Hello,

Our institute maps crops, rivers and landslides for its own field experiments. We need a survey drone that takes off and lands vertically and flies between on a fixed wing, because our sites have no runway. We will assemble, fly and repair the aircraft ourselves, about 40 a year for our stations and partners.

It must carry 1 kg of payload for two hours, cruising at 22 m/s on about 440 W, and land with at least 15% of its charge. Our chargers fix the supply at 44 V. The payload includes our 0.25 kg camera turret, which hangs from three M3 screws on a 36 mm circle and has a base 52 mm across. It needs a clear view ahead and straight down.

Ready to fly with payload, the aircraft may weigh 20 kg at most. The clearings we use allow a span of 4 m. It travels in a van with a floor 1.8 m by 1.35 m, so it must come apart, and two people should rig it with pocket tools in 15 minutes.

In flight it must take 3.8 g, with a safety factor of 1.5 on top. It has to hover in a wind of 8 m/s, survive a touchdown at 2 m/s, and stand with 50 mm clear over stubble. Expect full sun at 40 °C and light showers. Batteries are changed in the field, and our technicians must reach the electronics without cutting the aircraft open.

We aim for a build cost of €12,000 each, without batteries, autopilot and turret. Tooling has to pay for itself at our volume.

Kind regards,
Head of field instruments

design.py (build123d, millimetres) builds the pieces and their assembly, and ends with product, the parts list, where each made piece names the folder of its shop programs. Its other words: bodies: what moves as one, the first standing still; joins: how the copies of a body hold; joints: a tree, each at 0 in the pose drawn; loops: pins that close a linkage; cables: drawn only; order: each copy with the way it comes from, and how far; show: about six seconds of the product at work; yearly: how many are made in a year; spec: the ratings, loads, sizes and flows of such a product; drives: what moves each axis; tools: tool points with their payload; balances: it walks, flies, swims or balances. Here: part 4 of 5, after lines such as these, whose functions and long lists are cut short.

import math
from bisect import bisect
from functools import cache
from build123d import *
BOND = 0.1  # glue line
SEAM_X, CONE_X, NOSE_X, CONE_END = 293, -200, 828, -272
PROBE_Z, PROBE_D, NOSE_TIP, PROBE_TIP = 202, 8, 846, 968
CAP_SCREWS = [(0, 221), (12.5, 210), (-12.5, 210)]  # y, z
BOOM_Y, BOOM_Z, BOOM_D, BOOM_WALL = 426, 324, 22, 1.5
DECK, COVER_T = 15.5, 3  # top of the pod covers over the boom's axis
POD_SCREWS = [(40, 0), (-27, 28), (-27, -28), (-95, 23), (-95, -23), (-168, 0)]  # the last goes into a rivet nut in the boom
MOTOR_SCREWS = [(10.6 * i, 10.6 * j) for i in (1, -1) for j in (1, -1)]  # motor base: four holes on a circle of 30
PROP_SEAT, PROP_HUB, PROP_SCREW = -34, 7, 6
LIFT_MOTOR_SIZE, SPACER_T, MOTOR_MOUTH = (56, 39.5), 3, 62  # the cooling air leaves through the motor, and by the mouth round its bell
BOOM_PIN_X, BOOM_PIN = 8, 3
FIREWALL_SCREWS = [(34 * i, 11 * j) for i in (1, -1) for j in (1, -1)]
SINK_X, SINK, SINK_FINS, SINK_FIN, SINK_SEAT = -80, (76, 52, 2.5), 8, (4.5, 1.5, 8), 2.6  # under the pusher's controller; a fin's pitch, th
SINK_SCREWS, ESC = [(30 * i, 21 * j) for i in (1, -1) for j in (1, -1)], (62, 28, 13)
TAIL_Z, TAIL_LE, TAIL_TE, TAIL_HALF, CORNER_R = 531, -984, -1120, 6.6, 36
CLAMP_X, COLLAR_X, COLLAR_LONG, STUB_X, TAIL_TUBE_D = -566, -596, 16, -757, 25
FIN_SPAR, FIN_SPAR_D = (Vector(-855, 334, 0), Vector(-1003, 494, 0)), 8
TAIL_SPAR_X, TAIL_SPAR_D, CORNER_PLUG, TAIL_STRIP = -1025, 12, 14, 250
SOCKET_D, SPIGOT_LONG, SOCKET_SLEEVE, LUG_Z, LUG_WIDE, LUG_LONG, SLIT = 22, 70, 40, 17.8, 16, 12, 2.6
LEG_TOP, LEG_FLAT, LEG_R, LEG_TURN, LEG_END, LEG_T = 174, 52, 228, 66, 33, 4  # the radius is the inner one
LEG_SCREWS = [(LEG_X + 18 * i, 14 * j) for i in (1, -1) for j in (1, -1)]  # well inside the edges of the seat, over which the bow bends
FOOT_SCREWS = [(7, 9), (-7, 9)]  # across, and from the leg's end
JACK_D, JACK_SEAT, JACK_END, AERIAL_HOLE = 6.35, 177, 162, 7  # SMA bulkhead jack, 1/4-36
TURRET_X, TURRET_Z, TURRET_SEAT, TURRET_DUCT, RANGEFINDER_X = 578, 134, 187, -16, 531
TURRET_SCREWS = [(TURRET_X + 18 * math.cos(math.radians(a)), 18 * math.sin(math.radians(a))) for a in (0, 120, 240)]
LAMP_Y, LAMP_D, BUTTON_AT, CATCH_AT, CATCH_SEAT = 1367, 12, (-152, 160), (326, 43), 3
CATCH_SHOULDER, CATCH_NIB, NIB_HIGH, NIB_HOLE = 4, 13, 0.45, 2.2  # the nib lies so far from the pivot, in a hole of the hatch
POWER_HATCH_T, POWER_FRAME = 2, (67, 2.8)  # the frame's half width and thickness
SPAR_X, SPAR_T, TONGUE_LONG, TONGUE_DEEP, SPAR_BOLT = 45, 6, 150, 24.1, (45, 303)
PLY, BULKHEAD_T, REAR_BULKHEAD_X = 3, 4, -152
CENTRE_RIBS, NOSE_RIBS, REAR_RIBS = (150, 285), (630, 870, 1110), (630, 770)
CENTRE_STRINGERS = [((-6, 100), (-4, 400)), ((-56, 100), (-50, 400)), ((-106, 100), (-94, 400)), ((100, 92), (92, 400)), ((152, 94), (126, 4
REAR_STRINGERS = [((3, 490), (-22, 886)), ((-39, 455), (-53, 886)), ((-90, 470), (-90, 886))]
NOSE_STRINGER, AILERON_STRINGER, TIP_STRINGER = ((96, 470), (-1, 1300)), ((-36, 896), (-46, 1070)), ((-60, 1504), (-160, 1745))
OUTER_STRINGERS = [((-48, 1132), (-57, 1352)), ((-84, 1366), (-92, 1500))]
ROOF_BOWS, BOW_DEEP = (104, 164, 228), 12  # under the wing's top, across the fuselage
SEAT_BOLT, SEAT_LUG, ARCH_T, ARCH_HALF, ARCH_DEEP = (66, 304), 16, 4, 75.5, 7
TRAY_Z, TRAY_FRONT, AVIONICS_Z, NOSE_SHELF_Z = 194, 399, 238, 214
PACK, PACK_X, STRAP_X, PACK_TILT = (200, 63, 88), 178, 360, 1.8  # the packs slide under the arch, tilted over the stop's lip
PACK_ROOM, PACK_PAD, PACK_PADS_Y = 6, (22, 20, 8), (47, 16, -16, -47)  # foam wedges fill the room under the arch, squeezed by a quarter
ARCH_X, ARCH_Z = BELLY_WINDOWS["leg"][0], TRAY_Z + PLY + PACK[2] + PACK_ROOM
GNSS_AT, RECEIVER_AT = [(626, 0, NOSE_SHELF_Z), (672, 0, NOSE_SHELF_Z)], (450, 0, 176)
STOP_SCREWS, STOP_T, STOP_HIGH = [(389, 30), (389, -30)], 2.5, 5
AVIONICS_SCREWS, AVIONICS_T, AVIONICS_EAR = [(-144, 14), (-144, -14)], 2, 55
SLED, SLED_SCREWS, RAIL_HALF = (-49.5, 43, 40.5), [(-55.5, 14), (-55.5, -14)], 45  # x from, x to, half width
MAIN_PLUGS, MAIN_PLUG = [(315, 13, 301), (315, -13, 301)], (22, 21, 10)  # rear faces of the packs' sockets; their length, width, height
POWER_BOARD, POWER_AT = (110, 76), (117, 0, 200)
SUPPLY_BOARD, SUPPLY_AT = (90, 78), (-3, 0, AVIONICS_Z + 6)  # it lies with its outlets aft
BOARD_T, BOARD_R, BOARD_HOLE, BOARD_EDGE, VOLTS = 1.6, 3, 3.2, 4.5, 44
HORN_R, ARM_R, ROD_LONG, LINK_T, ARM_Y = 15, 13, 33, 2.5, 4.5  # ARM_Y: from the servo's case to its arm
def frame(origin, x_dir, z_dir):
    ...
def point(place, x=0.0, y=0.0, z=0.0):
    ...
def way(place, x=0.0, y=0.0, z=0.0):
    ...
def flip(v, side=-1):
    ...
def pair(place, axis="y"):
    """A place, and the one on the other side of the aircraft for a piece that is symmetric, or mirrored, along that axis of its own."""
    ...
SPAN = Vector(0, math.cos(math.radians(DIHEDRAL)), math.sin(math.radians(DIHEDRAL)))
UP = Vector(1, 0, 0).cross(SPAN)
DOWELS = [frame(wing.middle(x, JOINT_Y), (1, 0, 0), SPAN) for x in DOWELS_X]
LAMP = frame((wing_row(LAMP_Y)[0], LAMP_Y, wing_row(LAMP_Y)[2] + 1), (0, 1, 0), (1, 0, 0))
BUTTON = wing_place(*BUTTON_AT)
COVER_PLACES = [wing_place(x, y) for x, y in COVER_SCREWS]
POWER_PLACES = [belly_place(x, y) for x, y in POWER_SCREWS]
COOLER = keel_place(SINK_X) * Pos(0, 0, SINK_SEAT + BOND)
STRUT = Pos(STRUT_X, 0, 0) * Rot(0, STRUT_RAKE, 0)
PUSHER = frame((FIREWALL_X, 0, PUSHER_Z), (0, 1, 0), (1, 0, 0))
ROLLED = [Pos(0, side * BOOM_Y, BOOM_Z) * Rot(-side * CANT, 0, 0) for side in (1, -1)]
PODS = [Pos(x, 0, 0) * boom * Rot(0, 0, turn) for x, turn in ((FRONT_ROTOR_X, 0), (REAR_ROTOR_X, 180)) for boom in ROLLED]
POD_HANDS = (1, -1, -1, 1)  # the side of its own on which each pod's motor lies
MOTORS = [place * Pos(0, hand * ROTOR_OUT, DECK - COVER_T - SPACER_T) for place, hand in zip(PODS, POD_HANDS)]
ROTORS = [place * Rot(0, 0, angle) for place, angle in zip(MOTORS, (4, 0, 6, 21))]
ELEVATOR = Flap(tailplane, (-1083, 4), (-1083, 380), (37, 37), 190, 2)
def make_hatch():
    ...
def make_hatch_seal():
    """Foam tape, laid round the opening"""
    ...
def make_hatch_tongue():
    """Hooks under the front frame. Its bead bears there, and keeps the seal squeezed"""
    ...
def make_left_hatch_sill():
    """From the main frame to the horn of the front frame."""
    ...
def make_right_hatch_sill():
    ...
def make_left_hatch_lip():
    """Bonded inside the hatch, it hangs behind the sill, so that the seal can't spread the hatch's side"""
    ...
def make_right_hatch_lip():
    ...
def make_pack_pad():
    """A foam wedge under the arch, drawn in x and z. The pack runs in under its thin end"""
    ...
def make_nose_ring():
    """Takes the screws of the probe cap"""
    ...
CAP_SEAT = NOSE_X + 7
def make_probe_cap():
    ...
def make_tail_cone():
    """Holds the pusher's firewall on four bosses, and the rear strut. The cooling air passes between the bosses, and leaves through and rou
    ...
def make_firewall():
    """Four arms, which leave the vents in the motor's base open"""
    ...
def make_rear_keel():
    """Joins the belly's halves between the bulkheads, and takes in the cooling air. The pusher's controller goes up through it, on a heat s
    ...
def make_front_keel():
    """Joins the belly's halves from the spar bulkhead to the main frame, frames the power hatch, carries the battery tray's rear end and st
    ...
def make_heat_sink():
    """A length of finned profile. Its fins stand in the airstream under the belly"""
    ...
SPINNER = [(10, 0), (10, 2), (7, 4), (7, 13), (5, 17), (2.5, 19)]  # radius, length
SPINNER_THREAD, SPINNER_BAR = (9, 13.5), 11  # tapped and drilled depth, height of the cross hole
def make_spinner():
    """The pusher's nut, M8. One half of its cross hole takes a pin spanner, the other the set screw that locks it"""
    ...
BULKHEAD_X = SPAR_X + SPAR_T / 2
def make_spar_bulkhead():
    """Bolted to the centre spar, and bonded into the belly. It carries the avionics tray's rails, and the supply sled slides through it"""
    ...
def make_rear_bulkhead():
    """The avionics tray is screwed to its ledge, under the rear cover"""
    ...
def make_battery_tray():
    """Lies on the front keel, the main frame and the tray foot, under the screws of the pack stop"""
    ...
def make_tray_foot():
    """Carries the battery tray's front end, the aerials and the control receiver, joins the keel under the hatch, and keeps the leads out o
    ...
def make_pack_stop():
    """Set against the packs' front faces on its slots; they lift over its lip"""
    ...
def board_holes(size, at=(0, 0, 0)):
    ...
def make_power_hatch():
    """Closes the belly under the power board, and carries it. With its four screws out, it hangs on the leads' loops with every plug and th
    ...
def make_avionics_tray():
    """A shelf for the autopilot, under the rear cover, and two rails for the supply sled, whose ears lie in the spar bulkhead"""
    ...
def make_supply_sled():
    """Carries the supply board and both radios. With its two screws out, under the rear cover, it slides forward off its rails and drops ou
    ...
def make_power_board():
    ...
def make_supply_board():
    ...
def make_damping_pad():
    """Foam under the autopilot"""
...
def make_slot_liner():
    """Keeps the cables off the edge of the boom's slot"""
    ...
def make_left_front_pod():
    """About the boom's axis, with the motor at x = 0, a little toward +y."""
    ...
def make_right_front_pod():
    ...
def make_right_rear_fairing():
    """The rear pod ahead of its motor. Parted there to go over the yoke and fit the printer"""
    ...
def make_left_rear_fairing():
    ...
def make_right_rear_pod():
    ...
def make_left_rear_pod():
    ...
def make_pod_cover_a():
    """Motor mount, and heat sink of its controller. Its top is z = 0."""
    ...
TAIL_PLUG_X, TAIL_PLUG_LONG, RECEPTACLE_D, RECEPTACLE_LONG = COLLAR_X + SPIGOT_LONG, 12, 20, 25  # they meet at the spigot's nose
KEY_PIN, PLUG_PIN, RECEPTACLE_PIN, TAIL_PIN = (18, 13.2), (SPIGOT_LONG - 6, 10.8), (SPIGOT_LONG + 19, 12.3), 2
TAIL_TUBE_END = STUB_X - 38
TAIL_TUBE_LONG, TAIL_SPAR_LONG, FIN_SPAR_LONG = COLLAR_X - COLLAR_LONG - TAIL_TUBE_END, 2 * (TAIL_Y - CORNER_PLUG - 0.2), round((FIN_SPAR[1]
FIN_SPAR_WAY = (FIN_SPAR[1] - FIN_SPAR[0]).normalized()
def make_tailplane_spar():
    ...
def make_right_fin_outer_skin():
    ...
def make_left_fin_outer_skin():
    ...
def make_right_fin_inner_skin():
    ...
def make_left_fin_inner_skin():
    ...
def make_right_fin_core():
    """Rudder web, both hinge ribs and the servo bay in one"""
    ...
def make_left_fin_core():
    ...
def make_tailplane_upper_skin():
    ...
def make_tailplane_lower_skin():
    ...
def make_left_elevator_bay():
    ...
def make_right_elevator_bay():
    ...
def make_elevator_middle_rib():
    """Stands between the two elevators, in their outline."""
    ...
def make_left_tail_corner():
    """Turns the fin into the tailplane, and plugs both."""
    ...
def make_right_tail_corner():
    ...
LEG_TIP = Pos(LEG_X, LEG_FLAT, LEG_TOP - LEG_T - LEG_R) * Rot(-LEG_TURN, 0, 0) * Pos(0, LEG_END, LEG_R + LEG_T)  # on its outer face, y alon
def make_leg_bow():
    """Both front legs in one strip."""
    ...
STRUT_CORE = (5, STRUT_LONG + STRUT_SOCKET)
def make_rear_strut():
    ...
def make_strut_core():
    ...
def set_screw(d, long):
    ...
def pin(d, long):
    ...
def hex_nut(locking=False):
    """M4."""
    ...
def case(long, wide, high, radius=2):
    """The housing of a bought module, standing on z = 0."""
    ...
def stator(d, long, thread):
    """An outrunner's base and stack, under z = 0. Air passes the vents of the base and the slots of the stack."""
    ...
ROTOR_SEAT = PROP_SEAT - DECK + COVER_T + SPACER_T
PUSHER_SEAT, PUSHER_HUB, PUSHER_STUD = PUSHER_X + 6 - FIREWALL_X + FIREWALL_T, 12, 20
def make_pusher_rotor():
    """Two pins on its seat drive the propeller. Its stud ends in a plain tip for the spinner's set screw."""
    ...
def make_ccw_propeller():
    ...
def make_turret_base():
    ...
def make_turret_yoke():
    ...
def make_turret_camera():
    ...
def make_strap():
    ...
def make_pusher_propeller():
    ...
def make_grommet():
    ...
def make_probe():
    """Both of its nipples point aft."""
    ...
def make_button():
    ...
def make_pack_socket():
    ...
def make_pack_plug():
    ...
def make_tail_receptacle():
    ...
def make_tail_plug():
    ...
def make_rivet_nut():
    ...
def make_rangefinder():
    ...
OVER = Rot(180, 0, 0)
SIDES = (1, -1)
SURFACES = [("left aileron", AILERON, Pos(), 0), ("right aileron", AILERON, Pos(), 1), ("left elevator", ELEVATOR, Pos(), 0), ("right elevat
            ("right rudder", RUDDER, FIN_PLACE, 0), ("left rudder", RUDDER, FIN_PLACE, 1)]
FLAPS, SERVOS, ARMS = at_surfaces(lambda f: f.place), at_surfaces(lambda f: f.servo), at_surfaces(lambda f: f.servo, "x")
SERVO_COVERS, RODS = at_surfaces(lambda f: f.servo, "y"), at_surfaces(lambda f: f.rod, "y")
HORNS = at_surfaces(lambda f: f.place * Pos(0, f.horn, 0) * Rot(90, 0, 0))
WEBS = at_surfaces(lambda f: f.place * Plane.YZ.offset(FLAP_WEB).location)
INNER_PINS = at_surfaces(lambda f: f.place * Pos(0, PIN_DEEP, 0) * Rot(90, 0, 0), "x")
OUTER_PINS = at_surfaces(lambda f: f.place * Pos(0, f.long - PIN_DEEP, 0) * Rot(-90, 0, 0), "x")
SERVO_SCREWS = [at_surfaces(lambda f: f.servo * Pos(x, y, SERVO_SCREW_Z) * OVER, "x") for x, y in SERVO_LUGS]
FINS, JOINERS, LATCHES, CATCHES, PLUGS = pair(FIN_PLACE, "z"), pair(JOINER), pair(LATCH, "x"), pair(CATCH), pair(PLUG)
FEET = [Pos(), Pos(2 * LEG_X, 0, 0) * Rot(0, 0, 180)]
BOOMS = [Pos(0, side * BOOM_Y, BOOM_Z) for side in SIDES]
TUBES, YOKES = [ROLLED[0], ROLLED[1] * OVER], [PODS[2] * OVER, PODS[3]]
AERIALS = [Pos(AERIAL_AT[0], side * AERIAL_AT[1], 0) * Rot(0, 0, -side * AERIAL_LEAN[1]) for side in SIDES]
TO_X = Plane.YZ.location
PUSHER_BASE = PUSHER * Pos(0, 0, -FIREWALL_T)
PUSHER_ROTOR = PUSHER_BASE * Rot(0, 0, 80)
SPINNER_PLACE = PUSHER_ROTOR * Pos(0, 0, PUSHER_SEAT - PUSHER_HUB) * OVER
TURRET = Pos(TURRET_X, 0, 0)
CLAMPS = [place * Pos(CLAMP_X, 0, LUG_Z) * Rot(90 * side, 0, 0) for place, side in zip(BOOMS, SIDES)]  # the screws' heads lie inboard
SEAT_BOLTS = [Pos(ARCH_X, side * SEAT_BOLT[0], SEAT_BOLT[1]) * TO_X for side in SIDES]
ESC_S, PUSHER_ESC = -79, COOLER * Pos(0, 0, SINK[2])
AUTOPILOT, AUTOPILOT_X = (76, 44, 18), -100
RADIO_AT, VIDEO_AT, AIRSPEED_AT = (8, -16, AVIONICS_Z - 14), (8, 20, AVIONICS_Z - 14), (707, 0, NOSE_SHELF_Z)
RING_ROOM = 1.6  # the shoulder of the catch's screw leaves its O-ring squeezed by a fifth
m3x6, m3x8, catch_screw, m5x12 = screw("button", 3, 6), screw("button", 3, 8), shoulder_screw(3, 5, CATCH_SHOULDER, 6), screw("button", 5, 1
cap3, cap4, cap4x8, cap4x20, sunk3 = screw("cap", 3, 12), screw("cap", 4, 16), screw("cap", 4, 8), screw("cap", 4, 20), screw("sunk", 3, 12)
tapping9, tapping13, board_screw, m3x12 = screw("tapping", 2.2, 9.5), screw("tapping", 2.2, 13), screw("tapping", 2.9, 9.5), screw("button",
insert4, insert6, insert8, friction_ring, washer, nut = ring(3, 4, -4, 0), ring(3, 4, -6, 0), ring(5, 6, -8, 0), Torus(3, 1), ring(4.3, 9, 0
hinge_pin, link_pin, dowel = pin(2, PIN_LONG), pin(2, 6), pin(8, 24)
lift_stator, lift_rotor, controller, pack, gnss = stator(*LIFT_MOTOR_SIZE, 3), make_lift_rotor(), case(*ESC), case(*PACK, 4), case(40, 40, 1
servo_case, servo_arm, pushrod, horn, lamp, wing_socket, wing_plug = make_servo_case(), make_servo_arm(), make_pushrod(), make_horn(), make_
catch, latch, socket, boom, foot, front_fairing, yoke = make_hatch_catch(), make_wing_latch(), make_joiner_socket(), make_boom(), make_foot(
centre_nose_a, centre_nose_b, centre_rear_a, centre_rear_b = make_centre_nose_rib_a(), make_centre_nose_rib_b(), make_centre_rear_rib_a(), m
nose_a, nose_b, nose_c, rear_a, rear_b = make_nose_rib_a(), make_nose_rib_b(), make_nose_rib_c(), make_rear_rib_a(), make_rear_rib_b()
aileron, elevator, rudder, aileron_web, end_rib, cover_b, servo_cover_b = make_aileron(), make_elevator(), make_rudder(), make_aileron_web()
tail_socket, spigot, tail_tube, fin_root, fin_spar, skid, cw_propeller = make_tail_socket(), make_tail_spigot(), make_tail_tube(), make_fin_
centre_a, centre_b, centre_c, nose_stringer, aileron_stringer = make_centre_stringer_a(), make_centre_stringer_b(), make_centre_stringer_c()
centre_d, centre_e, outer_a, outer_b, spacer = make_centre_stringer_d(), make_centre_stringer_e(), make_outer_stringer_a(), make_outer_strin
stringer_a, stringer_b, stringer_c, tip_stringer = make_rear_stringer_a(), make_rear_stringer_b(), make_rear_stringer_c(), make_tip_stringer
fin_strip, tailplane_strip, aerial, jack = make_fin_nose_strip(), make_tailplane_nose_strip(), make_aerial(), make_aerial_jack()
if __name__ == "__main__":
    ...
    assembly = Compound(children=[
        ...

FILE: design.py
        make_nose_ring(),  # Nose ring-1
        make_probe_cap(),  # Probe cap-1
        Pos(NOSE_X, 0, PROBE_Z) * TO_X * make_probe(),  # Pitot probe-1
        *[Pos(CAP_SEAT, y, z) * TO_X * tapping13 for y, z in CAP_SCREWS],  # Cap screw
        make_hatch(),  # Hatch-1
        make_hatch_tongue(),  # Hatch tongue-1
        make_left_hatch_lip(),  # Left hatch lip-1
        make_right_hatch_lip(),  # Right hatch lip-1
        make_left_hatch_sill(),  # Left hatch sill-1
        make_right_hatch_sill(),  # Right hatch sill-1
        make_hatch_seal(),  # Hatch seal-1
        *[place * Pos(7, 0, BOND) * catch for place in CATCHES],  # Hatch catch
        *[place * Pos(0, 0, CATCH_SEAT + BOND + RING_ROOM / 2) * friction_ring for place in CATCHES],  # Friction ring
        *[place * Pos(0, 0, CATCH_SEAT + BOND + RING_ROOM) * catch_screw for place in CATCHES],  # Catch screw, patch lock
        *[place * Pos(0, 0, -1.3) * insert6 for place in CATCHES],  # Catch insert
        make_tail_cone(),  # Tail cone-1
        make_rear_keel(),  # Rear keel-1
        make_front_keel(),  # Front keel-1
        COOLER * make_heat_sink(),  # Heat sink-1
        *[COOLER * Pos(x, y, SINK[2]) * OVER * insert6 for x, y in SINK_SCREWS],  # Sink insert
        *[COOLER * Pos(x, y, 0) * OVER * m3x8 for x, y in SINK_SCREWS],  # Sink screw, patch lock
        Pos(BULKHEAD_X, 0, 0) * TO_X * make_spar_bulkhead(),  # Spar bulkhead-1
        Pos(REAR_BULKHEAD_X, 0, 0) * TO_X * make_rear_bulkhead(),  # Rear bulkhead-1
        Pos(0, 0, TRAY_Z) * make_battery_tray(),  # Battery tray-1
        *[Pos(PACK_X + PACK[0] / 2, side * PACK[1] / 2, TRAY_Z + PLY) * pack for side in SIDES],  # Battery pack
        *[Pos(ARCH_X, y, ARCH_Z) * Rot(90, 0, 0) * make_pack_pad() for y in PACK_PADS_Y],  # Pack pad
        Pos(STRAP_X, 0, 0) * make_strap(),  # Battery strap-1
        make_tray_foot(),  # Tray foot-1
        make_pack_stop(),  # Pack stop-1
        *[Pos(x, y, TRAY_Z) * insert6 for x, y in STOP_SCREWS],  # Stop insert
        *[Pos(x, y, TRAY_Z + PLY + STOP_T) * m3x12 for x, y in STOP_SCREWS],  # Stop screw, patch lock
        *[Pos(*at) * make_pack_socket() for at in MAIN_PLUGS],  # Pack socket
        *[Pos(*at) * make_pack_plug() for at in MAIN_PLUGS],  # Pack plug
        make_power_hatch(),  # Power hatch-1
        *[place * Pos(0, 0, -POWER_HATCH_T - 2 * BOND) * insert6 for place in POWER_PLACES],  # Power hatch insert
        *[place * m3x8 for place in POWER_PLACES],  # Power hatch screw, patch lock
        Pos(*POWER_AT) * make_power_board(),  # Power board-1
        make_avionics_tray(),  # Avionics tray-1
        *[Pos(x, y, AVIONICS_Z - AVIONICS_T) * insert4 for x, y in AVIONICS_SCREWS],  # Tray insert
        *[Pos(x, y, AVIONICS_Z) * m3x6 for x, y in AVIONICS_SCREWS],  # Tray screw, patch lock
        make_supply_sled(),  # Supply sled-1
        *[Pos(x, y, AVIONICS_Z) * insert6 for x, y in SLED_SCREWS],  # Sled insert
        *[Pos(x, y, AVIONICS_Z + AVIONICS_T) * m3x8 for x, y in SLED_SCREWS],  # Sled screw, patch lock
        Pos(*SUPPLY_AT) * Rot(0, 0, 180) * make_supply_board(),  # Supply board-1
        *[Pos(x, y, at[2] + BOARD_T) * board_screw for size, at in ((POWER_BOARD, POWER_AT), (SUPPLY_BOARD, SUPPLY_AT)) for x, y in board_holes(size, at)],  # Board screw
        Pos(AUTOPILOT_X, 0, AVIONICS_Z) * make_damping_pad(),  # Damping pad-1
        Pos(AUTOPILOT_X, 0, AVIONICS_Z + 5) * case(*AUTOPILOT, 4),  # Autopilot-1
        Pos(*RADIO_AT) * case(57, 30, 12),  # Telemetry radio-1
        Pos(*RECEIVER_AT) * case(47, 27, 12),  # Control receiver-1
        Pos(*VIDEO_AT) * case(47, 27, 12),  # Video transmitter-1
        *[place * jack for place in AERIALS],  # Aerial jack
        *[place * aerial for place in AERIALS],  # Aerial
        *[Pos(*at) * gnss for at in GNSS_AT],  # GNSS receiver
        Pos(*AIRSPEED_AT) * case(18, 30, 9),  # Airspeed sensor-1
        Pos(RANGEFINDER_X, 0, 177) * make_rangefinder(),  # Rangefinder-1
        TURRET * make_turret_base(),  # Turret base-1
        TURRET * make_turret_yoke(),  # Turret yoke-1
        TURRET * make_turret_camera(),  # Turret camera-1
        *[Pos(x, y, TURRET_SEAT + 2.5) * m3x8 for x, y in TURRET_SCREWS],  # Turret screw, thread lock
        PUSHER * make_firewall(),  # Firewall-1
        *[PUSHER_BASE * Pos(x, y, 0) * insert6 for x, y in FIREWALL_SCREWS],  # Firewall insert
        *[PUSHER * Pos(x, y, 0) * m3x8 for x, y in FIREWALL_SCREWS],  # Firewall screw, thread lock
        PUSHER_BASE * stator(50, 50, 4),  # Pusher stator-1
        PUSHER_ROTOR * make_pusher_rotor(),  # Pusher rotor-1
        *[PUSHER * Pos(x, y, 0) * cap4x8 for x, y in MOTOR_SCREWS],  # Pusher screw, thread lock
        PUSHER_ROTOR * Pos(0, 0, PUSHER_SEAT) * make_pusher_propeller(),  # Pusher propeller-1
        SPINNER_PLACE * make_spinner(),  # Spinner-1
        SPINNER_PLACE * Pos(SPINNER[2][0], 0, SPINNER_BAR) * TO_X * set_screw(3, 4),  # Spinner set screw, thread lock-1
        *[place * Pos(ESC_S, 0, DECK - COVER_T - ESC[2]) * controller for place in PODS],  # Lift controller
        PUSHER_ESC * case(*ESC),  # Pusher controller-1
        make_centre_upper_skin(),  # Centre upper skin-1
        make_left_centre_lower_skin(),  # Left centre lower skin-1
        make_right_centre_lower_skin(),  # Right centre lower skin-1
        make_left_front_seat(),  # Left front seat-1
        make_right_front_seat(),  # Right front seat-1
        make_left_rear_seat(),  # Left rear seat-1
        make_right_rear_seat(),  # Right rear seat-1
        *[place * OVER * Pos(0, 0, ARCH_T + 0.8) * cap4x20 for place in SEAT_BOLTS],  # Seat bolt
        *[place * turn * Pos(0, 0, ARCH_T) * washer for turn in (OVER, Pos()) for place in SEAT_BOLTS],  # Seat washer
        *[place * Pos(0, 0, ARCH_T + 0.8) * nut for place in SEAT_BOLTS],  # Seat nut
        Pos(ROOF_BOWS[0], 0, 0) * TO_X * make_roof_bow_a(),  # Roof bow A-1
        Pos(ROOF_BOWS[1], 0, 0) * TO_X * make_roof_bow_b(),  # Roof bow B-1
        Pos(ROOF_BOWS[2], 0, 0) * TO_X * make_roof_bow_c(),  # Roof bow C-1
        make_left_boom_ridge(),  # Left boom ridge-1
        make_right_boom_ridge(),  # Right boom ridge-1
        make_rear_cover(),  # Rear cover-1
        make_cover_frame(),  # Cover frame-1
        make_cover_seal(),  # Cover seal-1
        *[place * m3x6 for place in COVER_PLACES],  # Cover screw, patch lock
        *[place * Pos(0, 0, -1.2) * insert4 for place in COVER_PLACES],  # Cover insert
        BUTTON * Pos(0, 0, BOND) * make_button(),  # Arming button-1
        Pos(SPAR_X, 0, 0) * TO_X * make_centre_spar(),  # Centre spar-1

        *[Pos(BULKHEAD_X + BULKHEAD_T + 0.8, side * SPAR_BOLT[0], SPAR_BOLT[1]) * TO_X * cap4x20 for side in SIDES],  # Spar bolt
        *[Pos(BULKHEAD_X + BULKHEAD_T, side * SPAR_BOLT[0], SPAR_BOLT[1]) * TO_X * washer for side in SIDES],  # Spar washer
        *[Pos(SPAR_X - SPAR_T / 2, side * SPAR_BOLT[0], SPAR_BOLT[1]) * TO_X * OVER * nut for side in SIDES],  # Spar nut
        *[place * centre_nose_a for place in pair(rib_place(CENTRE_RIBS[0]), "z")],  # Centre nose rib A
        *[place * centre_nose_b for place in pair(rib_place(CENTRE_RIBS[1]), "z")],  # Centre nose rib B
        *[place * centre_rear_a for place in pair(rib_place(CENTRE_RIBS[0]), "z")],  # Centre rear rib A
        *[place * centre_rear_b for place in pair(rib_place(CENTRE_RIBS[1]), "z")],  # Centre rear rib B
        *[place * centre_a for place in pair(stringer_place(CENTRE_STRINGERS[0]), "z")],  # Centre stringer A
        *[place * centre_b for place in pair(stringer_place(CENTRE_STRINGERS[1]), "z")],  # Centre stringer B
        *[place * centre_c for place in pair(stringer_place(CENTRE_STRINGERS[2]), "z")],  # Centre stringer C
        *[place * centre_d for place in pair(stringer_place(CENTRE_STRINGERS[3]), "z")],  # Centre stringer D
        *[place * centre_e for place in pair(stringer_place(CENTRE_STRINGERS[4]), "z")],  # Centre stringer E
        make_left_centre_nose_strip(),  # Left centre nose strip-1
        make_right_centre_nose_strip(),  # Right centre nose strip-1
        make_left_front_saddle(),  # Left front saddle-1
        make_right_front_saddle(),  # Right front saddle-1
        make_left_rear_saddle(),  # Left rear saddle-1
        make_right_rear_saddle(),  # Right rear saddle-1
        *[place * wing_socket for place in PLUGS],  # Wing socket
        *[place * latch for place in LATCHES],  # Wing latch
        *[place * cap4 for place in pair(LATCH_SCREW)],  # Latch screw, patch lock
        make_left_wing_upper_skin(),  # Left wing upper skin-1
        make_right_wing_upper_skin(),  # Right wing upper skin-1
        make_left_wing_lower_skin(),  # Left wing lower skin-1
        make_right_wing_lower_skin(),  # Right wing lower skin-1
        make_left_wing_spar(),  # Left wing spar-1
        make_right_wing_spar(),  # Right wing spar-1
        *[place * make_grommet() for place in pair(GROMMET)],  # Grommet
        *[place * Pos(0, 0, 1.5) * socket for place in JOINERS],  # Joiner socket
        make_left_root_rib(),  # Left root rib-1
        make_right_root_rib(),  # Right root rib-1
        *[place * Pos(0, 0, -8) * dowel for places in zip(*map(pair, DOWELS)) for place in places],  # Wing dowel
        *[place * wing_plug for place in PLUGS],  # Wing plug
        *[place * nose_a for place in pair(rib_place(NOSE_RIBS[0]), "z")],  # Nose rib A
        *[place * nose_b for place in pair(rib_place(NOSE_RIBS[1]), "z")],  # Nose rib B
        *[place * nose_c for place in pair(rib_place(NOSE_RIBS[2]), "z")],  # Nose rib C
        *[place * rear_a for place in pair(rib_place(REAR_RIBS[0]), "z")],  # Rear rib A
        *[place * rear_b for place in pair(rib_place(REAR_RIBS[1]), "z")],  # Rear rib B
        *[place * stringer_a for place in pair(stringer_place(REAR_STRINGERS[0]), "z")],  # Rear stringer A
        *[place * stringer_b for place in pair(stringer_place(REAR_STRINGERS[1]), "z")],  # Rear stringer B
        *[place * stringer_c for place in pair(stringer_place(REAR_STRINGERS[2]), "z")],  # Rear stringer C
        *[place * nose_stringer for place in pair(stringer_place(NOSE_STRINGER), "z")],  # Nose stringer
        *[place * aileron_stringer for place in pair(stringer_place(AILERON_STRINGER), "z")],  # Aileron stringer
        *[place * outer_a for place in pair(stringer_place(OUTER_STRINGERS[0]), "z")],  # Outer stringer A
        *[place * outer_b for place in pair(stringer_place(OUTER_STRINGERS[1]), "z")],  # Outer stringer B
        *[place * tip_stringer for place in pair(stringer_place(TIP_STRINGER), "z")],  # Tip stringer
        make_left_nose_strip_a(),  # Left nose strip A-1
        make_right_nose_strip_a(),  # Right nose strip A-1
        make_left_nose_strip_b(),  # Left nose strip B-1
        make_right_nose_strip_b(),  # Right nose strip B-1
        make_left_nose_strip_c(),  # Left nose strip C-1
        make_right_nose_strip_c(),  # Right nose strip C-1
        make_left_tip_nose_strip(),  # Left tip nose strip-1
        make_right_tip_nose_strip(),  # Right tip nose strip-1
        *[place * aileron_web for place in WEBS[:2]],  # Aileron web
        make_left_inner_hinge_rib(),  # Left inner hinge rib-1
        make_right_inner_hinge_rib(),  # Right inner hinge rib-1
        make_left_outer_hinge_rib(),  # Left outer hinge rib-1
        make_right_outer_hinge_rib(),  # Right outer hinge rib-1
        make_left_aileron_bay(),  # Left aileron bay-1
        make_right_aileron_bay(),  # Right aileron bay-1
        make_left_lamp_seat(),  # Left lamp seat-1
        make_right_lamp_seat(),  # Right lamp seat-1
        *[place * lamp for place in pair(LAMP)],  # Position lamp
        make_left_wing_tip(),  # Left wing tip-1
        make_right_wing_tip(),  # Right wing tip-1
        *[place * aileron for place in FLAPS[:2]],  # Aileron
        *[place * elevator for place in FLAPS[2:4]],  # Elevator
        *[place * rudder for place in FLAPS[4:]],  # Rudder
        *[place * horn for place in HORNS],  # Horn
        *[place * hinge_pin for place in OUTER_PINS + INNER_PINS[:2] + INNER_PINS[4:]],  # Hinge pin
        Pos(ELEVATOR.place.position.X, 12, TAIL_Z) * Rot(90, 0, 0) * pin(2, 24),  # Middle hinge pin-1
        *[place * servo_case for place in SERVOS],  # Servo case
        *[place * servo_arm for place in ARMS],  # Servo arm
        *[place * pushrod for place in RODS],  # Pushrod
        *[place * Pos(x, 3, 0) * Rot(90, 0, 0) * link_pin for x in (0, ROD_LONG) for place in RODS],  # Clevis pin
        *[place * make_servo_cover_a() for place in SERVO_COVERS[::2]],  # Servo cover A
        *[place * servo_cover_b for place in SERVO_COVERS[1::2]],  # Servo cover B
        *[place * tapping9 for places in SERVO_SCREWS for place in places],  # Servo screw
        *[place * boom for place in TUBES],  # Boom
        *[place * make_slot_liner() for place in TUBES],  # Slot liner
        *[place * Pos(x, 0, 0) * make_rivet_nut() for x in BOOM_NUTS for place in ROLLED],  # Rivet nut
        *[place * Pos(BOOM_PIN_X, 0, -BOOM_D / 2 - 2.5) * pin(BOOM_PIN, 6) for place in ROLLED],  # Boom pin
        *[place * front_fairing for place in PODS[:2]],  # Front fairing
        PODS[2] * make_left_rear_fairing(),  # Left rear fairing-1
        PODS[3] * make_right_rear_fairing(),  # Right rear fairing-1
        *[place * yoke for place in YOKES],  # Pod yoke
        PODS[0] * make_left_front_pod(),  # Left front pod-1
        PODS[1] * make_right_front_pod(),  # Right front pod-1
        PODS[2] * make_left_rear_pod(),  # Left rear pod-1
        PODS[3] * make_right_rear_pod(),  # Right rear pod-1
        *[PODS[k] * Pos(0, 0, DECK) * make_pod_cover_a() for k in (0, 3)],  # Pod cover A
        *[PODS[k] * Pos(0, 0, DECK) * cover_b for k in (1, 2)],  # Pod cover B
        *[place * Pos(x, y, DECK - COVER_T) * insert6 for place in PODS[:2] for x, y in POD_SCREWS[:-1]],  # Pod insert
        *[place * Pos(x, y, DECK) * m3x8 for place in PODS for x, y in POD_SCREWS],  # Pod screw, thread lock
        *[place * spacer for place in MOTORS],  # Motor spacer
        *[place * lift_stator for place in MOTORS],  # Lift stator
        *[place * lift_rotor for place in ROTORS],  # Lift rotor
        *[place * Pos(x, y, SPACER_T + COVER_T) * sunk3 for place in MOTORS for x, y in MOTOR_SCREWS],  # Motor screw, thread lock
        *[ROTORS[k] * Pos(0, 0, ROTOR_SEAT) * cw_propeller for k in (0, 3)],  # CW propeller
        *[ROTORS[k] * Pos(0, 0, ROTOR_SEAT) * make_ccw_propeller() for k in (1, 2)],  # CCW propeller
        *[place * Pos(x, 0, ROTOR_SEAT - PROP_HUB) * OVER * cap3 for place in ROTORS for x in (PROP_SCREW, -PROP_SCREW)],  # Propeller screw, thread lock
        *[place * tail_socket for place in BOOMS],  # Tail socket
        *[place * Pos(0, 0, LUG_WIDE / 2) * cap4x20 for place in CLAMPS],  # Clamp screw, patch lock
        *[place * OVER * Pos(0, 0, LUG_WIDE / 2) * hex_nut() for place in CLAMPS],  # Clamp nut
        *[place * Pos(COLLAR_X, 0, 0) * TO_X * spigot for place in BOOMS],  # Tail spigot
        *[place * Pos(TAIL_PLUG_X, 0, 0) * make_tail_receptacle() for place in BOOMS],  # Tail receptacle
        *[place * Pos(TAIL_PLUG_X, 0, 0) * make_tail_plug() for place in BOOMS],  # Tail plug
        *[place * Pos(COLLAR_X + s, 0, top) * OVER * link_pin for s, top in (KEY_PIN, PLUG_PIN, RECEPTACLE_PIN) for place in BOOMS],  # Tail pin
        *[place * Pos(TAIL_TUBE_END, 0, 0) * TO_X * tail_tube for place in BOOMS],  # Tail tube
        *[place * fin_root for place in FINS],  # Fin root
        *[place * frame(FIN_SPAR[0], (0, 0, 1), FIN_SPAR_WAY) * fin_spar for place in FINS],  # Fin spar
        *[place * skid for place in FINS],  # Fin skid
        *[place * fin_strip for place in FINS],  # Fin nose strip
        FINS[0] * make_right_fin_outer_skin(),  # Right fin outer skin-1
        FINS[0] * make_right_fin_inner_skin(),  # Right fin inner skin-1
        FINS[0] * make_right_fin_core(),  # Right fin core-1
        FINS[1] * make_left_fin_outer_skin(),  # Left fin outer skin-1
        FINS[1] * make_left_fin_inner_skin(),  # Left fin inner skin-1
        FINS[1] * make_left_fin_core(),  # Left fin core-1
        make_left_tail_corner(),  # Left tail corner-1
        make_right_tail_corner(),  # Right tail corner-1
        make_tailplane_upper_skin(),  # Tailplane upper skin-1
        make_tailplane_lower_skin(),  # Tailplane lower skin-1
        Pos(TAIL_SPAR_X, TAIL_SPAR_LONG / 2, TAIL_Z) * Rot(90, 0, 0) * make_tailplane_spar(),  # Tailplane spar-1
        WEBS[2] * make_elevator_web(),  # Elevator web-1
        make_elevator_middle_rib(),  # Elevator middle rib-1
        *[place * end_rib for place in (Pos(), Pos(0, 0, 2 * TAIL_Z) * OVER)],  # Elevator end rib
        *[Pos(0, k * TAIL_STRIP, 0) * tailplane_strip for k in (1, -1, 0)],  # Tailplane nose strip
        make_left_elevator_bay(),  # Left elevator bay-1
        make_right_elevator_bay(),  # Right elevator bay-1
        make_leg_bow(),  # Leg bow-1
        *[Pos(x, y, LEG_TOP) * OVER * insert8 for x, y in LEG_SCREWS],  # Leg insert
        *[Pos(x, y, LEG_TOP - LEG_T) * OVER * m5x12 for x, y in LEG_SCREWS],  # Leg screw, thread lock
        *[place * foot for place in FEET],  # Foot
        *[place * LEG_TIP * Pos(x, -s, 2.5) * m3x6 for place in FEET for x, s in FOOT_SCREWS],  # Foot screw, thread lock
        make_rear_strut(),  # Rear strut-1
        STRUT * Pos(0, 0, STRUT_CORE[0]) * make_strut_core(),  # Strut core-1
    ])


# ---------------------------------------------------------------- product
def xyz(v):
    return [round(c, 4) for c in Vector(v)]


def made(material, finish, *names):
    return {name: {"folder": name.lower().replace(" ", "_"), "material": material, "finish": finish} for name in names}


def handed(*names):
    return [f"{hand} {name}" for name in names for hand in ("Left", "Right")]


def unit(name, grams, finish="black plastic", material="ABS", **more):
    return {"bought": name, "grams": grams, "finish": finish, "material": material, **more}


def standard(name, finish="blackened steel"):
    return {"bought": name, "finish": finish}


def tapped(d, pitch, holes, z0, z1):
    return [{"male": False, "d": d, "pitch": pitch, "from": [x, y, z0], "to": [x, y, z1]} for x, y in holes]


def copies(name, *numbers):
    return [f"{name}-{k}" for k in numbers]


def glued(first, *others):
    return [[first, other, "glue"] for other in others]


def put(names, origin=None, travel=40):
    step = {"put": [names] if isinstance(names, str) else list(names)}
    return step if origin is None else {**step, "from": xyz(Vector(origin).normalized()), "travel": travel}


def group(name, *steps):
    return {"group": name, "steps": list(steps)}


def hinge(name, on, at, axis, **more):
    return {"name": name, "type": "hinge", "on": on, "moves": name, "at": xyz(at), "axis": xyz(axis), **more}


X, Y, Z = Vector(1, 0, 0), Vector(0, 1, 0), Vector(0, 0, 1)
SKIN, PRINTED, DARK = "#0e0e10 plastic", "#131315 plastic", "#1b1b1d paint"
LIFT_MOTOR = "brushless outrunner motor 5620, 260 rpm/V, 44 V, 1.7 kW peak, sensorless, with a fan in its bell"
PUSHER_MOTOR = "brushless outrunner motor 5030, 210 rpm/V, 44 V, 1.3 kW peak, sensorless"
SERVO = "digital wing servo 30 x 30 x 10, 7.4 V, 0.8 N m, steel gears, potentiometer, lead with 3-pole plug"
GIMBAL = "camera gimbal 12 V 6 W, two brushless motors with encoders, slip ring"
CONNECTOR = "keyed floating blind-mate connector pair, 6 poles, 5 A"
TAIL_CONNECTOR = "round keyed connector pair, 6 poles, 3 A"
MAIN_CONNECTOR = "anti-spark connector pair XT90-S, 2 poles, 90 A"
CENTRE_WEBS, BOWS = [f"Centre stringer {letter}" for letter in "ABCDE"], [f"Roof bow {letter}" for letter in "ABC"]
OUTER_WEBS = [*(f"Rear stringer {letter}" for letter in "ABC"), "Nose stringer", "Aileron stringer", "Outer stringer A", "Outer stringer B", "Tip stringer"]
PIECES = {
    **made("PC", SKIN, *handed("belly", "nose", "centre lower skin", "wing upper skin", "wing lower skin", "fin outer skin", "fin inner skin"),
           "Hatch", "Centre upper skin", "Rear cover", "Tailplane upper skin", "Tailplane lower skin"),
    **made("PA12", PRINTED, *handed("front saddle", "rear saddle", "root rib", "inner hinge rib", "outer hinge rib", "aileron bay", "lamp seat", "wing tip", "front pod", "rear pod", "fin core", "tail corner", "elevator bay", "hatch sill",
                                   "rear fairing", "centre nose strip", "nose strip A", "nose strip B", "nose strip C", "tip nose strip", "front seat", "rear seat", "hatch lip", "boom ridge"),
           "Fin nose strip", "Tailplane nose strip", "Rear keel", "Front keel",
           "Main frame", "Front frame", "Turret mount", "Nose ring", "Probe cap", "Hatch tongue", "Hatch catch", "Tail cone", "Power hatch", "Avionics tray", "Supply sled", "Cover frame", "Servo cover A", "Servo cover B",
           "Front fairing", "Fin root", "Fin skid", "Elevator middle rib", "Elevator end rib", "Foot", "Rear strut", "Rear bulkhead", "Tray foot", "Pack stop", "Slot liner"),
    **made("plywood", "plywood", "Spar bulkhead", "Battery tray"),
    **made("PC", SKIN, "Centre nose rib A", "Centre nose rib B", "Centre rear rib A", "Centre rear rib B", "Nose rib A", "Nose rib B", "Nose rib C", "Rear rib A", "Rear rib B",
           "Aileron web", "Elevator web", *CENTRE_WEBS, *OUTER_WEBS, *BOWS),
    **made("spruce", "#0e0e10 paint", "Aileron", "Elevator", "Rudder"),
    **made("aluminium 7075-T6", "aluminium", "Centre spar", *handed("wing spar"), "Fin spar", "Tailplane spar", "Strut core"),
    **made("aluminium 7075-T6", "#111113 paint", "Boom", "Tail tube", "Leg bow"),
    **made("aluminium 6061-T6", "aluminium", "Firewall", "Motor spacer", "Joiner socket", "Pod yoke"),
    **made("aluminium 6061-T6", DARK, "Pod cover A", "Pod cover B", "Tail socket", "Spinner", "Horn", "Heat sink"),
    **made("aluminium 6061-T6", "#c8141e paint", "Wing latch", "Tail spigot"),
    **made("foam", "dark grey foam", "Damping pad", "Pack pad"),
    **made("FR4", "green", "Power board", "Supply board"),
    "Lift stator": unit(LIFT_MOTOR, 125, DARK, "aluminium", threads=tapped(3, 0.5, MOTOR_SCREWS, 0, -7)),
    "Lift rotor": unit(LIFT_MOTOR, 105, DARK, "aluminium", threads=tapped(3, 0.5, [(PROP_SCREW, 0), (-PROP_SCREW, 0)], ROTOR_SEAT, ROTOR_SEAT + 6.5)),
    "Pusher stator": unit(PUSHER_MOTOR, 200, DARK, "aluminium", threads=tapped(4, 0.7, MOTOR_SCREWS, 0, -7)),
    "Pusher rotor": unit(PUSHER_MOTOR, 160, DARK, "aluminium", threads=[{"male": True, "d": 8, "pitch": 1.25, "from": [0, 0, PUSHER_SEAT - 8], "to": [0, 0, PUSHER_SEAT - PUSHER_STUD]}]),
    "CW propeller": unit("carbon propeller 17 x 5.8 inch, CW", 27, SKIN, "PA6-GF30"),
    "CCW propeller": unit("carbon propeller 17 x 5.8 inch, CCW", 27, SKIN, "PA6-GF30"),
    "Pusher propeller": unit("carbon pusher propeller 16 x 10 inch", 38, SKIN, "PA6-GF30"),
    "Lift controller": unit("brushless motor controller (ESC) 12S 50 V 60 A", 58, DARK, "aluminium"),
    "Pusher controller": unit("brushless motor controller (ESC) 12S 50 V 60 A, with brake", 58, DARK, "aluminium"),
    "Servo case": unit(SERVO, 26, DARK, "aluminium"),
    "Servo arm": unit(SERVO, 2, DARK, "aluminium"),
    "Pushrod": unit("pushrod M2.5 with two clevises, 33 between pins", 3, "blackened steel", "steel"),
    "Turret base": unit(GIMBAL, 60, DARK, "aluminium", threads=tapped(3, 0.5, [(x - TURRET_X, y) for x, y in TURRET_SCREWS], TURRET_SEAT, TURRET_SEAT - 8)),
    "Turret yoke": unit(GIMBAL, 75, "#26282c paint", "aluminium"),
    "Turret camera": unit(GIMBAL, 115, "#26282c paint", "aluminium"),
    "Battery pack": unit("semi-solid lithium-ion battery pack 12S 44.4 V 15 Ah 666 Wh, 75 A, 120 A peak, with protection and thermistor", 2400, "dark grey plastic"),
    "Battery strap": unit("hook-and-loop strap 20 x 550", 12, "black fabric", "fabric", flexible=True),
    "Autopilot": unit("autopilot 5 V 3 W, three inertial sensors, two barometers", 75, "orange plastic"),
    "Telemetry radio": unit("telemetry radio 900 MHz 5 V 1 W", 22),
    "Video transmitter": unit("digital video transmitter 5.8 GHz 12 V 4 W", 30, DARK, "aluminium"),
    "Aerial": unit("wideband whip aerial with knuckle, SMA", 12, threads=tapped(JACK_D, 0.706, [(0, 0)], JACK_END + 6, JACK_END)),
    "Aerial jack": unit("SMA bulkhead jack, right-angle, for RG178", 4, "brass", "brass", threads=[{"male": True, "d": JACK_D, "pitch": 0.706, "from": [0, 0, JACK_END], "to": [0, 0, JACK_END + 7]}]),
    "Hatch seal": unit("self-adhesive soft closed-cell EPDM foam tape 4 x 1.5", 1.3, "black foam", "foam"),
    "Cover seal": unit("self-adhesive closed-cell EPDM foam tape 3.5 x 1.5", 0.6, "black foam", "foam"),
    "Control receiver": unit("control receiver 2.4 GHz 5 V with aerials", 15),
    "GNSS receiver": unit("GNSS receiver with compass 5 V", 32),
    "Airspeed sensor": unit("airspeed sensor 5 V, 2500 Pa", 8),
    "Rangefinder": unit("laser rangefinder 5 V, 100 m", 20),
    "Pitot probe": unit("pitot-static probe 8 x 170", 14, "aluminium", "aluminium"),
    "Position lamp": unit("LED position lamp 12 V 1 W", 4, "#1a1a1c plastic", "PC"),
    "Arming button": unit("sealed push button 5 V, arming switch", 6),
    "Grommet": unit("cable grommet, bore 4, hole 10, plate 5", 0.6, "black rubber", "rubber"),
    "Pack socket": unit(MAIN_CONNECTOR, 7, "yellow plastic", "PA6"),
    "Pack plug": unit(MAIN_CONNECTOR, 8, "yellow plastic", "PA6"),
    "Tail receptacle": unit(TAIL_CONNECTOR, 7, material="PA6"),
    "Tail plug": unit(TAIL_CONNECTOR, 5, material="PA6"),
    "Rivet nut": unit("blind rivet nut M3, closed end, knurled, reduced countersunk head", 0.3, "aluminium", "aluminium", threads=tapped(3, 0.5, [(0, 0)], RIVET_NUT[2], RIVET_NUT[1] + 1)),
    "Wing socket": unit(CONNECTOR, 3, "green plastic", "PA6"),
    "Wing plug": unit(CONNECTOR, 3, "green plastic", "PA6"),
    "Pod screw, thread lock": standard("ISO7380 M3x8", "stainless steel"),
    "Cover screw, patch lock": standard("ISO7380 M3x6", "stainless steel"),
    "Cap screw": standard("TAPPING 2.2x13", "stainless steel"),
    "Catch screw, patch lock": unit("low-head shoulder screw M3, shoulder 4 x 6", 1.4, "blackened steel", "steel", threads=[{"male": True, "d": 3, "pitch": 0.5, "from": [0, 0, -6], "to": [0, 0, -11]}]),
    "Firewall screw, thread lock": standard("ISO7380 M3x8"),
    "Turret screw, thread lock": standard("ISO7380 M3x8"),
    "Foot screw, thread lock": standard("ISO7380 M3x6"),
    "Leg screw, thread lock": standard("ISO7380 M5x12"),
    "Motor screw, thread lock": standard("ISO10642 M3x12"),
    "Propeller screw, thread lock": standard("ISO4762 M3x12"),
    "Pusher screw, thread lock": standard("ISO4762 M4x8"),
    "Spinner set screw, thread lock": standard("ISO4026 M3x4"),
    "Latch screw, patch lock": standard("ISO4762 M4x16"),
    "Clamp screw, patch lock": standard("ISO4762 M4x20", "stainless steel"),
    "Clamp nut": standard("ISO4032 M4", "stainless steel"),
    "Power hatch screw, patch lock": standard("ISO7380 M3x8", "stainless steel"),
    "Sink screw, patch lock": standard("ISO7380 M3x8", "stainless steel"),
    "Sled screw, patch lock": standard("ISO7380 M3x8"),
    "Seat bolt": standard("ISO4762 M4x20"),
    "Stop screw, patch lock": standard("ISO7380 M3x12"),
    "Tray screw, patch lock": standard("ISO7380 M3x6"),
    "Spar bolt": standard("ISO4762 M4x20"),
    "Servo screw": standard("TAPPING 2.2x9.5"),
    **{name: {"bought": size} for name, size in (("Board screw", "TAPPING 2.9x9.5"), ("Spar washer", "ISO7089 M4"), ("Spar nut", "ISO10511 M4"), ("Friction ring", "ORING 4x2"), ("Pod insert", "INSERT M3x6"), ("Catch insert", "INSERT M3x6"),
                                                 ("Stop insert", "INSERT M3x6"), ("Tray insert", "INSERT M3x4"), ("Cover insert", "INSERT M3x4"), ("Leg insert", "INSERT M5x8"), ("Hinge pin", "ISO2338 2x16"), ("Middle hinge pin", "ISO2338 2x24"), ("Clevis pin", "ISO2338 2x6"), ("Wing dowel", "ISO2338 8x24"),
                                                 ("Firewall insert", "INSERT M3x6"), ("Boom pin", "ISO2338 3x6"), ("Tail pin", "ISO2338 2x6"), ("Seat washer", "ISO7089 M4"), ("Seat nut", "ISO10511 M4"),
                                                 ("Power hatch insert", "INSERT M3x6"), ("Sink insert", "INSERT M3x6"), ("Sled insert", "INSERT M3x6"))},
}
PIECES["Spinner"]["threads"] = [*tapped(8, 1.25, [(0, 0)], 0, SPINNER_THREAD[0]), {"male": False, "d": 3, "pitch": 0.5, "from": [SPINNER[2][0], 0, SPINNER_BAR], "to": [3.4, 0, SPINNER_BAR]}]

HANDS = [("Left", 1, 1), ("Right", 2, -1)]  # name, number of its copies, side
LIFT = ["front left rotor", "front right rotor", "rear left rotor", "rear right rotor"]
POD_NAMES = ["Left front pod-1", "Right front pod-1", "Left rear pod-1", "Right rear pod-1"]
POD_COVERS = ["Pod cover A-1", "Pod cover B-1", "Pod cover B-2", "Pod cover A-2"]
PROPELLERS = ["CW propeller-1", "CCW propeller-1", "CCW propeller-2", "CW propeller-2"]
FLAP_NAMES = [f"{name}-{k}" for name in ("Aileron", "Elevator", "Rudder") for k in (1, 2)]
FLAP_PINS = [copies("Hinge pin", *numbers) for numbers in ((1, 7), (2, 8), (3,), (4,), (5, 9), (6, 10))]
THROWS = (20, 20, 25, 25, 25, 25)
OUTER_STRIPS = [*(f"nose strip {letter}" for letter in "ABC"), "tip nose strip"]

# "glue" is elastic polyurethane between the skins and the spars, seats and frames, urethane adhesive where PC lies on PC, epoxy on tubes,
# thermal adhesive on the five motor controllers and foam tape under the avionics
BODIES, JOINTS, LOOPS, DRIVES, JOINS = {"frame": []}, [], [], [], []
for k, name in enumerate(LIFT, 1):
    BODIES[name] = [f"Lift rotor-{k}", PROPELLERS[k - 1], *copies("Propeller screw, thread lock", 2 * k - 1, 2 * k)]
    JOINTS.append(hinge(name, "frame", ROTORS[k - 1].position, way(ROTORS[k - 1], z=-POD_HANDS[k - 1])))
    DRIVES.append({"joint": name, "by": [f"Lift stator-{k}", f"Lift rotor-{k}"], "rated": 0.9, "peak": 1.7, "speed": 54000, "brake": False})
    JOINS += glued(POD_COVERS[k - 1], f"Lift controller-{k}")
BODIES["pusher"] = ["Pusher rotor-1", "Pusher propeller-1", "Spinner-1", "Spinner set screw, thread lock-1"]
JOINTS.append(hinge("pusher", "frame", PUSHER.position, X))
DRIVES.append({"joint": "pusher", "by": ["Pusher stator-1", "Pusher rotor-1"], "rated": 0.8, "peak": 1.5, "speed": 48000, "brake": False})
for k, (name, flap, _, side) in enumerate(SURFACES):
    n, axis = k + 1, way(FLAPS[k], y=1)
    BODIES |= {name: [FLAP_NAMES[k], f"Horn-{n}", *FLAP_PINS[k]], f"{name} arm": [f"Servo arm-{n}"], f"{name} rod": [f"Pushrod-{n}", *copies("Clevis pin", n, n + 6)]}
    JOINTS += [hinge(name, "frame", point(FLAPS[k], y=flap.long / 2), axis, range=[-THROWS[k], THROWS[k]]), hinge(f"{name} arm", "frame", SERVOS[k].position, axis),
               hinge(f"{name} rod", f"{name} arm", point(RODS[k], ROD_LONG), axis)]
    LOOPS.append({"between": [f"{name} rod", name], "at": xyz(RODS[k].position), "axis": xyz(axis)})
    DRIVES.append({"joint": name, "by": [f"Servo case-{n}", f"Servo arm-{n}"], "rated": 0.3, "peak": 0.8, "speed": 400, "brake": False})  # the servo's own figures; the horn gears them down by 13 to 15
    JOINS += glued(FLAP_NAMES[k], f"Horn-{n}", *FLAP_PINS[k]) + [[name, f"Pushrod-{n}", "press"] for name in copies("Clevis pin", n, n + 6)]
BODIES |= {"turret pan": ["Turret yoke-1"], "turret tilt": ["Turret camera-1"]}
JOINTS += [hinge("turret pan", "frame", (TURRET_X, 0, TURRET_SEAT - 6), Z), hinge("turret tilt", "turret pan", (TURRET_X, 0, TURRET_Z), Y, range=[-10, 90])]
DRIVES += [{"joint": "turret pan", "by": ["Turret base-1", "Turret yoke-1"], "rated": 0.03, "peak": 0.06, "speed": 90, "brake": False},
           {"joint": "turret tilt", "by": ["Turret yoke-1", "Turret camera-1"], "rated": 0.03, "peak": 0.06, "speed": 90, "brake": False}]

JOINS += [*glued("Avionics tray-1", "Damping pad-1"), *glued("Supply sled-1", "Telemetry radio-1", "Video transmitter-1"), *glued("Heat sink-1", "Pusher controller-1"),
          *([f"{name} insert-{k}", host, "press"] for name, host in (("Power hatch", "Front keel-1"), ("Sink", "Rear keel-1")) for k in range(1, 5)),
          *glued("Main frame-1", *copies("Pack pad", 1, 2, 3, 4)), *glued("Centre upper skin-1", *(f"{name}-1" for name in BOWS)),
          *glued("Damping pad-1", "Autopilot-1"), *glued("Main frame-1", "Pack socket-1", "Pack socket-2"), *glued("Front frame-1", "GNSS receiver-2", "Airspeed sensor-1"), *glued("Turret mount-1", "Rangefinder-1", "GNSS receiver-1"),
          *glued("Tray foot-1", "Control receiver-1", *copies("Aerial jack", 1, 2)), *glued("Left belly-1", "Right belly-1"), *glued("Left nose-1", "Right nose-1"), *glued("Cover frame-1", "Cover seal-1"),
          *glued("Hatch seal-1", "Main frame-1", "Front frame-1", "Left hatch sill-1", "Right hatch sill-1"),
          *([f"Pod insert-{k + 1}", POD_NAMES[k // 5], "press"] for k in range(10)), *([f"Firewall insert-{k}", "Tail cone-1", "press"] for k in range(1, 5)),
          *glued("Probe cap-1", "Pitot probe-1"), *glued("Hatch-1", "Hatch tongue-1"), *glued("Tail cone-1", "Strut core-1"), *glued("Rear strut-1", "Strut core-1"),
          *glued("Centre upper skin-1", "Centre spar-1", "Cover frame-1", "Main frame-1", "Arming button-1"), *glued("Elevator middle rib-1", "Middle hinge pin-1", "Elevator web-1"),
          *([f"Leg insert-{k}", "Main frame-1", "press"] for k in range(1, 5)), *([f"Cover insert-{k}", "Cover frame-1", "press"] for k in range(1, 6))]
for hand, k, side in HANDS:
    j, catch_name = 3 - k, f"{hand.lower()} catch"  # the fins are counted from starboard
    BODIES[catch_name] = [f"Hatch catch-{k}"]
    JOINTS.append({**hinge(catch_name, "frame", CATCHES[k - 1].position, way(CATCHES[k - 1], z=1), holds_by=[f"Friction ring-{k}", f"Hatch catch-{k}"]),
                   "type": "turn-slide", "range": {"slide": [0, NIB_HIGH], "turn": [-180, 180]}, "after": {f"{catch_name}.slide": NIB_HIGH}})
    centre = [*(f"Centre {end} rib {letter}-{k}" for end in ("nose", "rear") for letter in "AB"), *(f"{name}-{k}" for name in CENTRE_WEBS), f"{hand} centre nose strip-1", f"{hand} front saddle-1", f"{hand} rear saddle-1"]
    outer = [*(f"{hand} {name}-1" for name in ("wing spar", "root rib", "inner hinge rib", "outer hinge rib", "aileron bay", "lamp seat", "wing tip", *OUTER_STRIPS)),
             *(f"{name}-{k}" for name in ("Nose rib A", "Nose rib B", "Nose rib C", "Rear rib A", "Rear rib B", "Aileron web", *OUTER_WEBS))]
    JOINS += [[f"Catch insert-{k}", "Main frame-1", "press"], [f"Tail spigot-{k}", f"Tail socket-{k}", "clamp"], [f"Battery pack-{k}", "Battery strap-1", "tie"],
              [f"Stop insert-{k}", "Tray foot-1", "press"], [f"Tray insert-{k}", "Rear bulkhead-1", "press"], *([name, f"Boom-{k}", "press"] for name in copies("Rivet nut", k, k + 2)),
              [f"Sled insert-{k}", "Avionics tray-1", "press"], *glued("Hatch-1", f"{hand} hatch lip-1"), *glued(f"{hand} boom ridge-1", "Centre upper skin-1", f"Boom-{k}"),
              *(join for end in ("front", "rear") for join in glued(f"{hand} {end} seat-1", f"{hand} belly-1", f"{hand} centre lower skin-1", "Centre upper skin-1")),
              *glued(f"{hand} front seat-1", *(f"{name}-1" for name in BOWS)),
              *glued(f"Boom-{k}", f"Slot liner-{k}", f"Boom pin-{k}"), *glued(f"Tail socket-{k}", f"Tail receptacle-{k}", f"Tail pin-{k + 4}"), *glued(f"Tail spigot-{k}", f"Tail plug-{k}", *copies("Tail pin", k, k + 2)),
              *glued(f"{hand} belly-1", "Main frame-1", "Spar bulkhead-1", "Rear bulkhead-1", "Tail cone-1", "Rear keel-1", "Front keel-1", f"{hand} centre lower skin-1"),
              *glued(f"{hand} nose-1", "Main frame-1", "Front frame-1", "Turret mount-1", "Nose ring-1", "Tray foot-1", f"{hand} hatch sill-1"),
              *glued(f"{hand} centre lower skin-1", "Centre spar-1", *centre), *glued("Centre upper skin-1", f"{hand} centre lower skin-1", *centre), *glued(f"{hand} front saddle-1", f"Wing socket-{k}"),
              *glued(f"Boom-{k}", "Centre spar-1", *centre[-2:], f"Front fairing-{k}", f"{hand} rear fairing-1", f"{hand} front pod-1"),
              *glued(f"Pod yoke-{k}", f"Boom-{k}", f"Tail socket-{k}", f"{hand} rear fairing-1", f"{hand} rear pod-1"), *glued(f"{hand} rear pod-1", f"{hand} rear fairing-1", f"Tail socket-{k}"),
              *glued(f"{hand} wing lower skin-1", f"{hand} wing upper skin-1", *outer), *glued(f"{hand} wing upper skin-1", *outer), *glued(f"{hand} wing spar-1", f"Joiner socket-{k}"),
              *glued(f"{hand} root rib-1", f"Joiner socket-{k}", f"Wing plug-{k}", *copies("Wing dowel", 2 * k - 1, 2 * k)), *glued(f"{hand} lamp seat-1", f"Position lamp-{k}"),
              *glued(f"Tail tube-{k}", f"Tail spigot-{k}", f"Fin root-{j}"), *glued(f"Fin spar-{j}", f"Fin root-{j}", f"{hand} tail corner-1"), *glued(f"{hand} tail corner-1", "Tailplane spar-1"),
              *glued(f"{hand} fin outer skin-1", f"{hand} fin inner skin-1")]
    for face in ("outer", "inner"):
        JOINS += glued(f"{hand} fin {face} skin-1", f"Fin root-{j}", f"{hand} fin core-1", f"Fin skid-{j}", f"Fin nose strip-{j}", f"{hand} tail corner-1")
    for face in ("upper", "lower"):
        JOINS += glued(f"Tailplane {face} skin-1", f"{hand} tail corner-1", f"{hand} elevator bay-1", f"Elevator end rib-{k}", f"Tailplane nose strip-{k}")
JOINS += [*glued("Tailplane upper skin-1", "Tailplane lower skin-1", "Tailplane spar-1", "Elevator web-1", "Tailplane nose strip-3"), *glued("Tailplane lower skin-1", "Tailplane spar-1", "Elevator web-1", "Tailplane nose strip-3")]


def servo_steps(k):
    """Servo, cover, screws and rod of one control surface."""
    n, out, along = k + 1, way(ARMS[k], z=-1), way(ARMS[k], y=1)
    return [put([f"Servo case-{n}", f"Servo arm-{n}"], out), put(f"Servo cover {'AB'[k % 2]}-{k // 2 + 1}", out), put(copies("Servo screw", n, n + 6), out),
            put(f"Pushrod-{n}", out), put(copies("Clevis pin", n, n + 6), along, 10)]


def wing_steps(hand, k, side):
    span, up, along = flip(SPAN, side), flip(UP, side), way(FLAPS[k - 1], y=1)
    return [group(f"{hand} aileron", put(f"Aileron-{k}"), put(f"Horn-{k}", way(ARMS[k - 1], z=-1)), put(f"Hinge pin-{k}", along), put(f"Hinge pin-{k + 6}", -along),
                  put(f"{hand} outer hinge rib-1", along), put(f"{hand} inner hinge rib-1", -along)),
            group(f"{hand} wing root", put(f"{hand} root rib-1"), put([*copies("Wing dowel", 2 * k - 1, 2 * k), f"Wing plug-{k}"], -span), put(f"Joiner socket-{k}", span)),
            group(f"{hand} spar", put(f"{hand} wing spar-1"), put(f"Grommet-{k}", flip(way(GROMMET, z=1), side), 15)),
            group(f"{hand} wing", put(f"{hand} wing lower skin-1"), put(f"@{hand} wing root", up, 60), put(f"@{hand} spar", Z, 60),
                  put([f"{name}-{k}" for name in ("Nose rib A", "Nose rib B", "Nose rib C", "Rear rib A", "Rear rib B")], up, 60), put(f"@{hand} aileron", up, 60), put(f"Aileron web-{k}", way(ARMS[k - 1], z=1)),
                  put([f"{name}-{k}" for name in OUTER_WEBS], up, 60), *(put(f"{hand} {name}-1", Z) for name in OUTER_STRIPS),
                  put([f"{hand} aileron bay-1", f"{hand} lamp seat-1"], way(ARMS[k - 1], z=1)), put(f"{hand} wing tip-1", Z), put(f"{hand} wing upper skin-1", Z, 60), put(f"Position lamp-{k}", X), *servo_steps(k - 1))]


def fin_steps(hand, k, side):
    j, n, along = 3 - k, 7 - k, way(FLAPS[6 - k], y=1)
    return [group(f"{hand} rudder", put(f"Rudder-{j}"), put(f"Horn-{n}", -Y * side), put(f"{hand} fin core-1", way(FLAPS[n - 1], x=1)), put(f"Hinge pin-{n}", along), put(f"Hinge pin-{n + 4}", -along)),
            group(f"{hand} fin root", put(f"Fin root-{j}"), put(f"Fin spar-{j}", way(FINS[j - 1], *FIN_SPAR_WAY), 80), put(f"Tail tube-{k}", X, 60), put(f"Tail spigot-{k}", X, 60), put(f"Tail plug-{k}", X),
                  put(copies("Tail pin", k, k + 2), Z, 15)),
            group(f"{hand} fin", put(f"{hand} fin outer skin-1"), put(f"@{hand} fin root", -Y * side), put(f"@{hand} rudder", -Y * side), put([f"Fin skid-{j}", f"Fin nose strip-{j}"], -Y * side),
                  put(f"{hand} fin inner skin-1", -Y * side), *servo_steps(n - 1))]


def pod_steps(k):
    """A pod goes onto its boom, and its drive comes on the cover. The tail's sockets are bonded while the tail sits in them."""
    n, along, up = k + 1, way(PODS[k], x=1), way(PODS[k], z=1)
    if k < 2:
        shell = [put(f"Front fairing-{n}", X, 300), group(f"pod {n}", put(POD_NAMES[k]), put(copies("Pod insert", *range(5 * n - 4, 5 * n + 1)), up)), put(f"@pod {n}", along, 80)]
    else:
        hand, j, _ = HANDS[k - 2]
        shell = [put(f"{hand} rear fairing-1", along, 160), put(f"Pod yoke-{j}", along, 170), put(POD_NAMES[k], along, 100),
                 group(f"{hand} socket", put(f"Tail socket-{j}"), put(f"Tail receptacle-{j}", along, 110), put(f"Tail pin-{j + 4}", Z, 15)), put(f"@{hand} socket", along, 90)]
    return [*shell, group(f"lift drive {n}", put(POD_COVERS[k]), put(f"Motor spacer-{n}", -up), put([f"Lift stator-{n}", f"Lift rotor-{n}"], -up), put(copies("Motor screw, thread lock", *range(4 * n - 3, 4 * n + 1)), up), put(f"Lift controller-{n}", -up)),
            put(f"@lift drive {n}", up, 80), put(copies("Pod screw, thread lock", *range(6 * n - 5, 6 * n + 1)), up)]
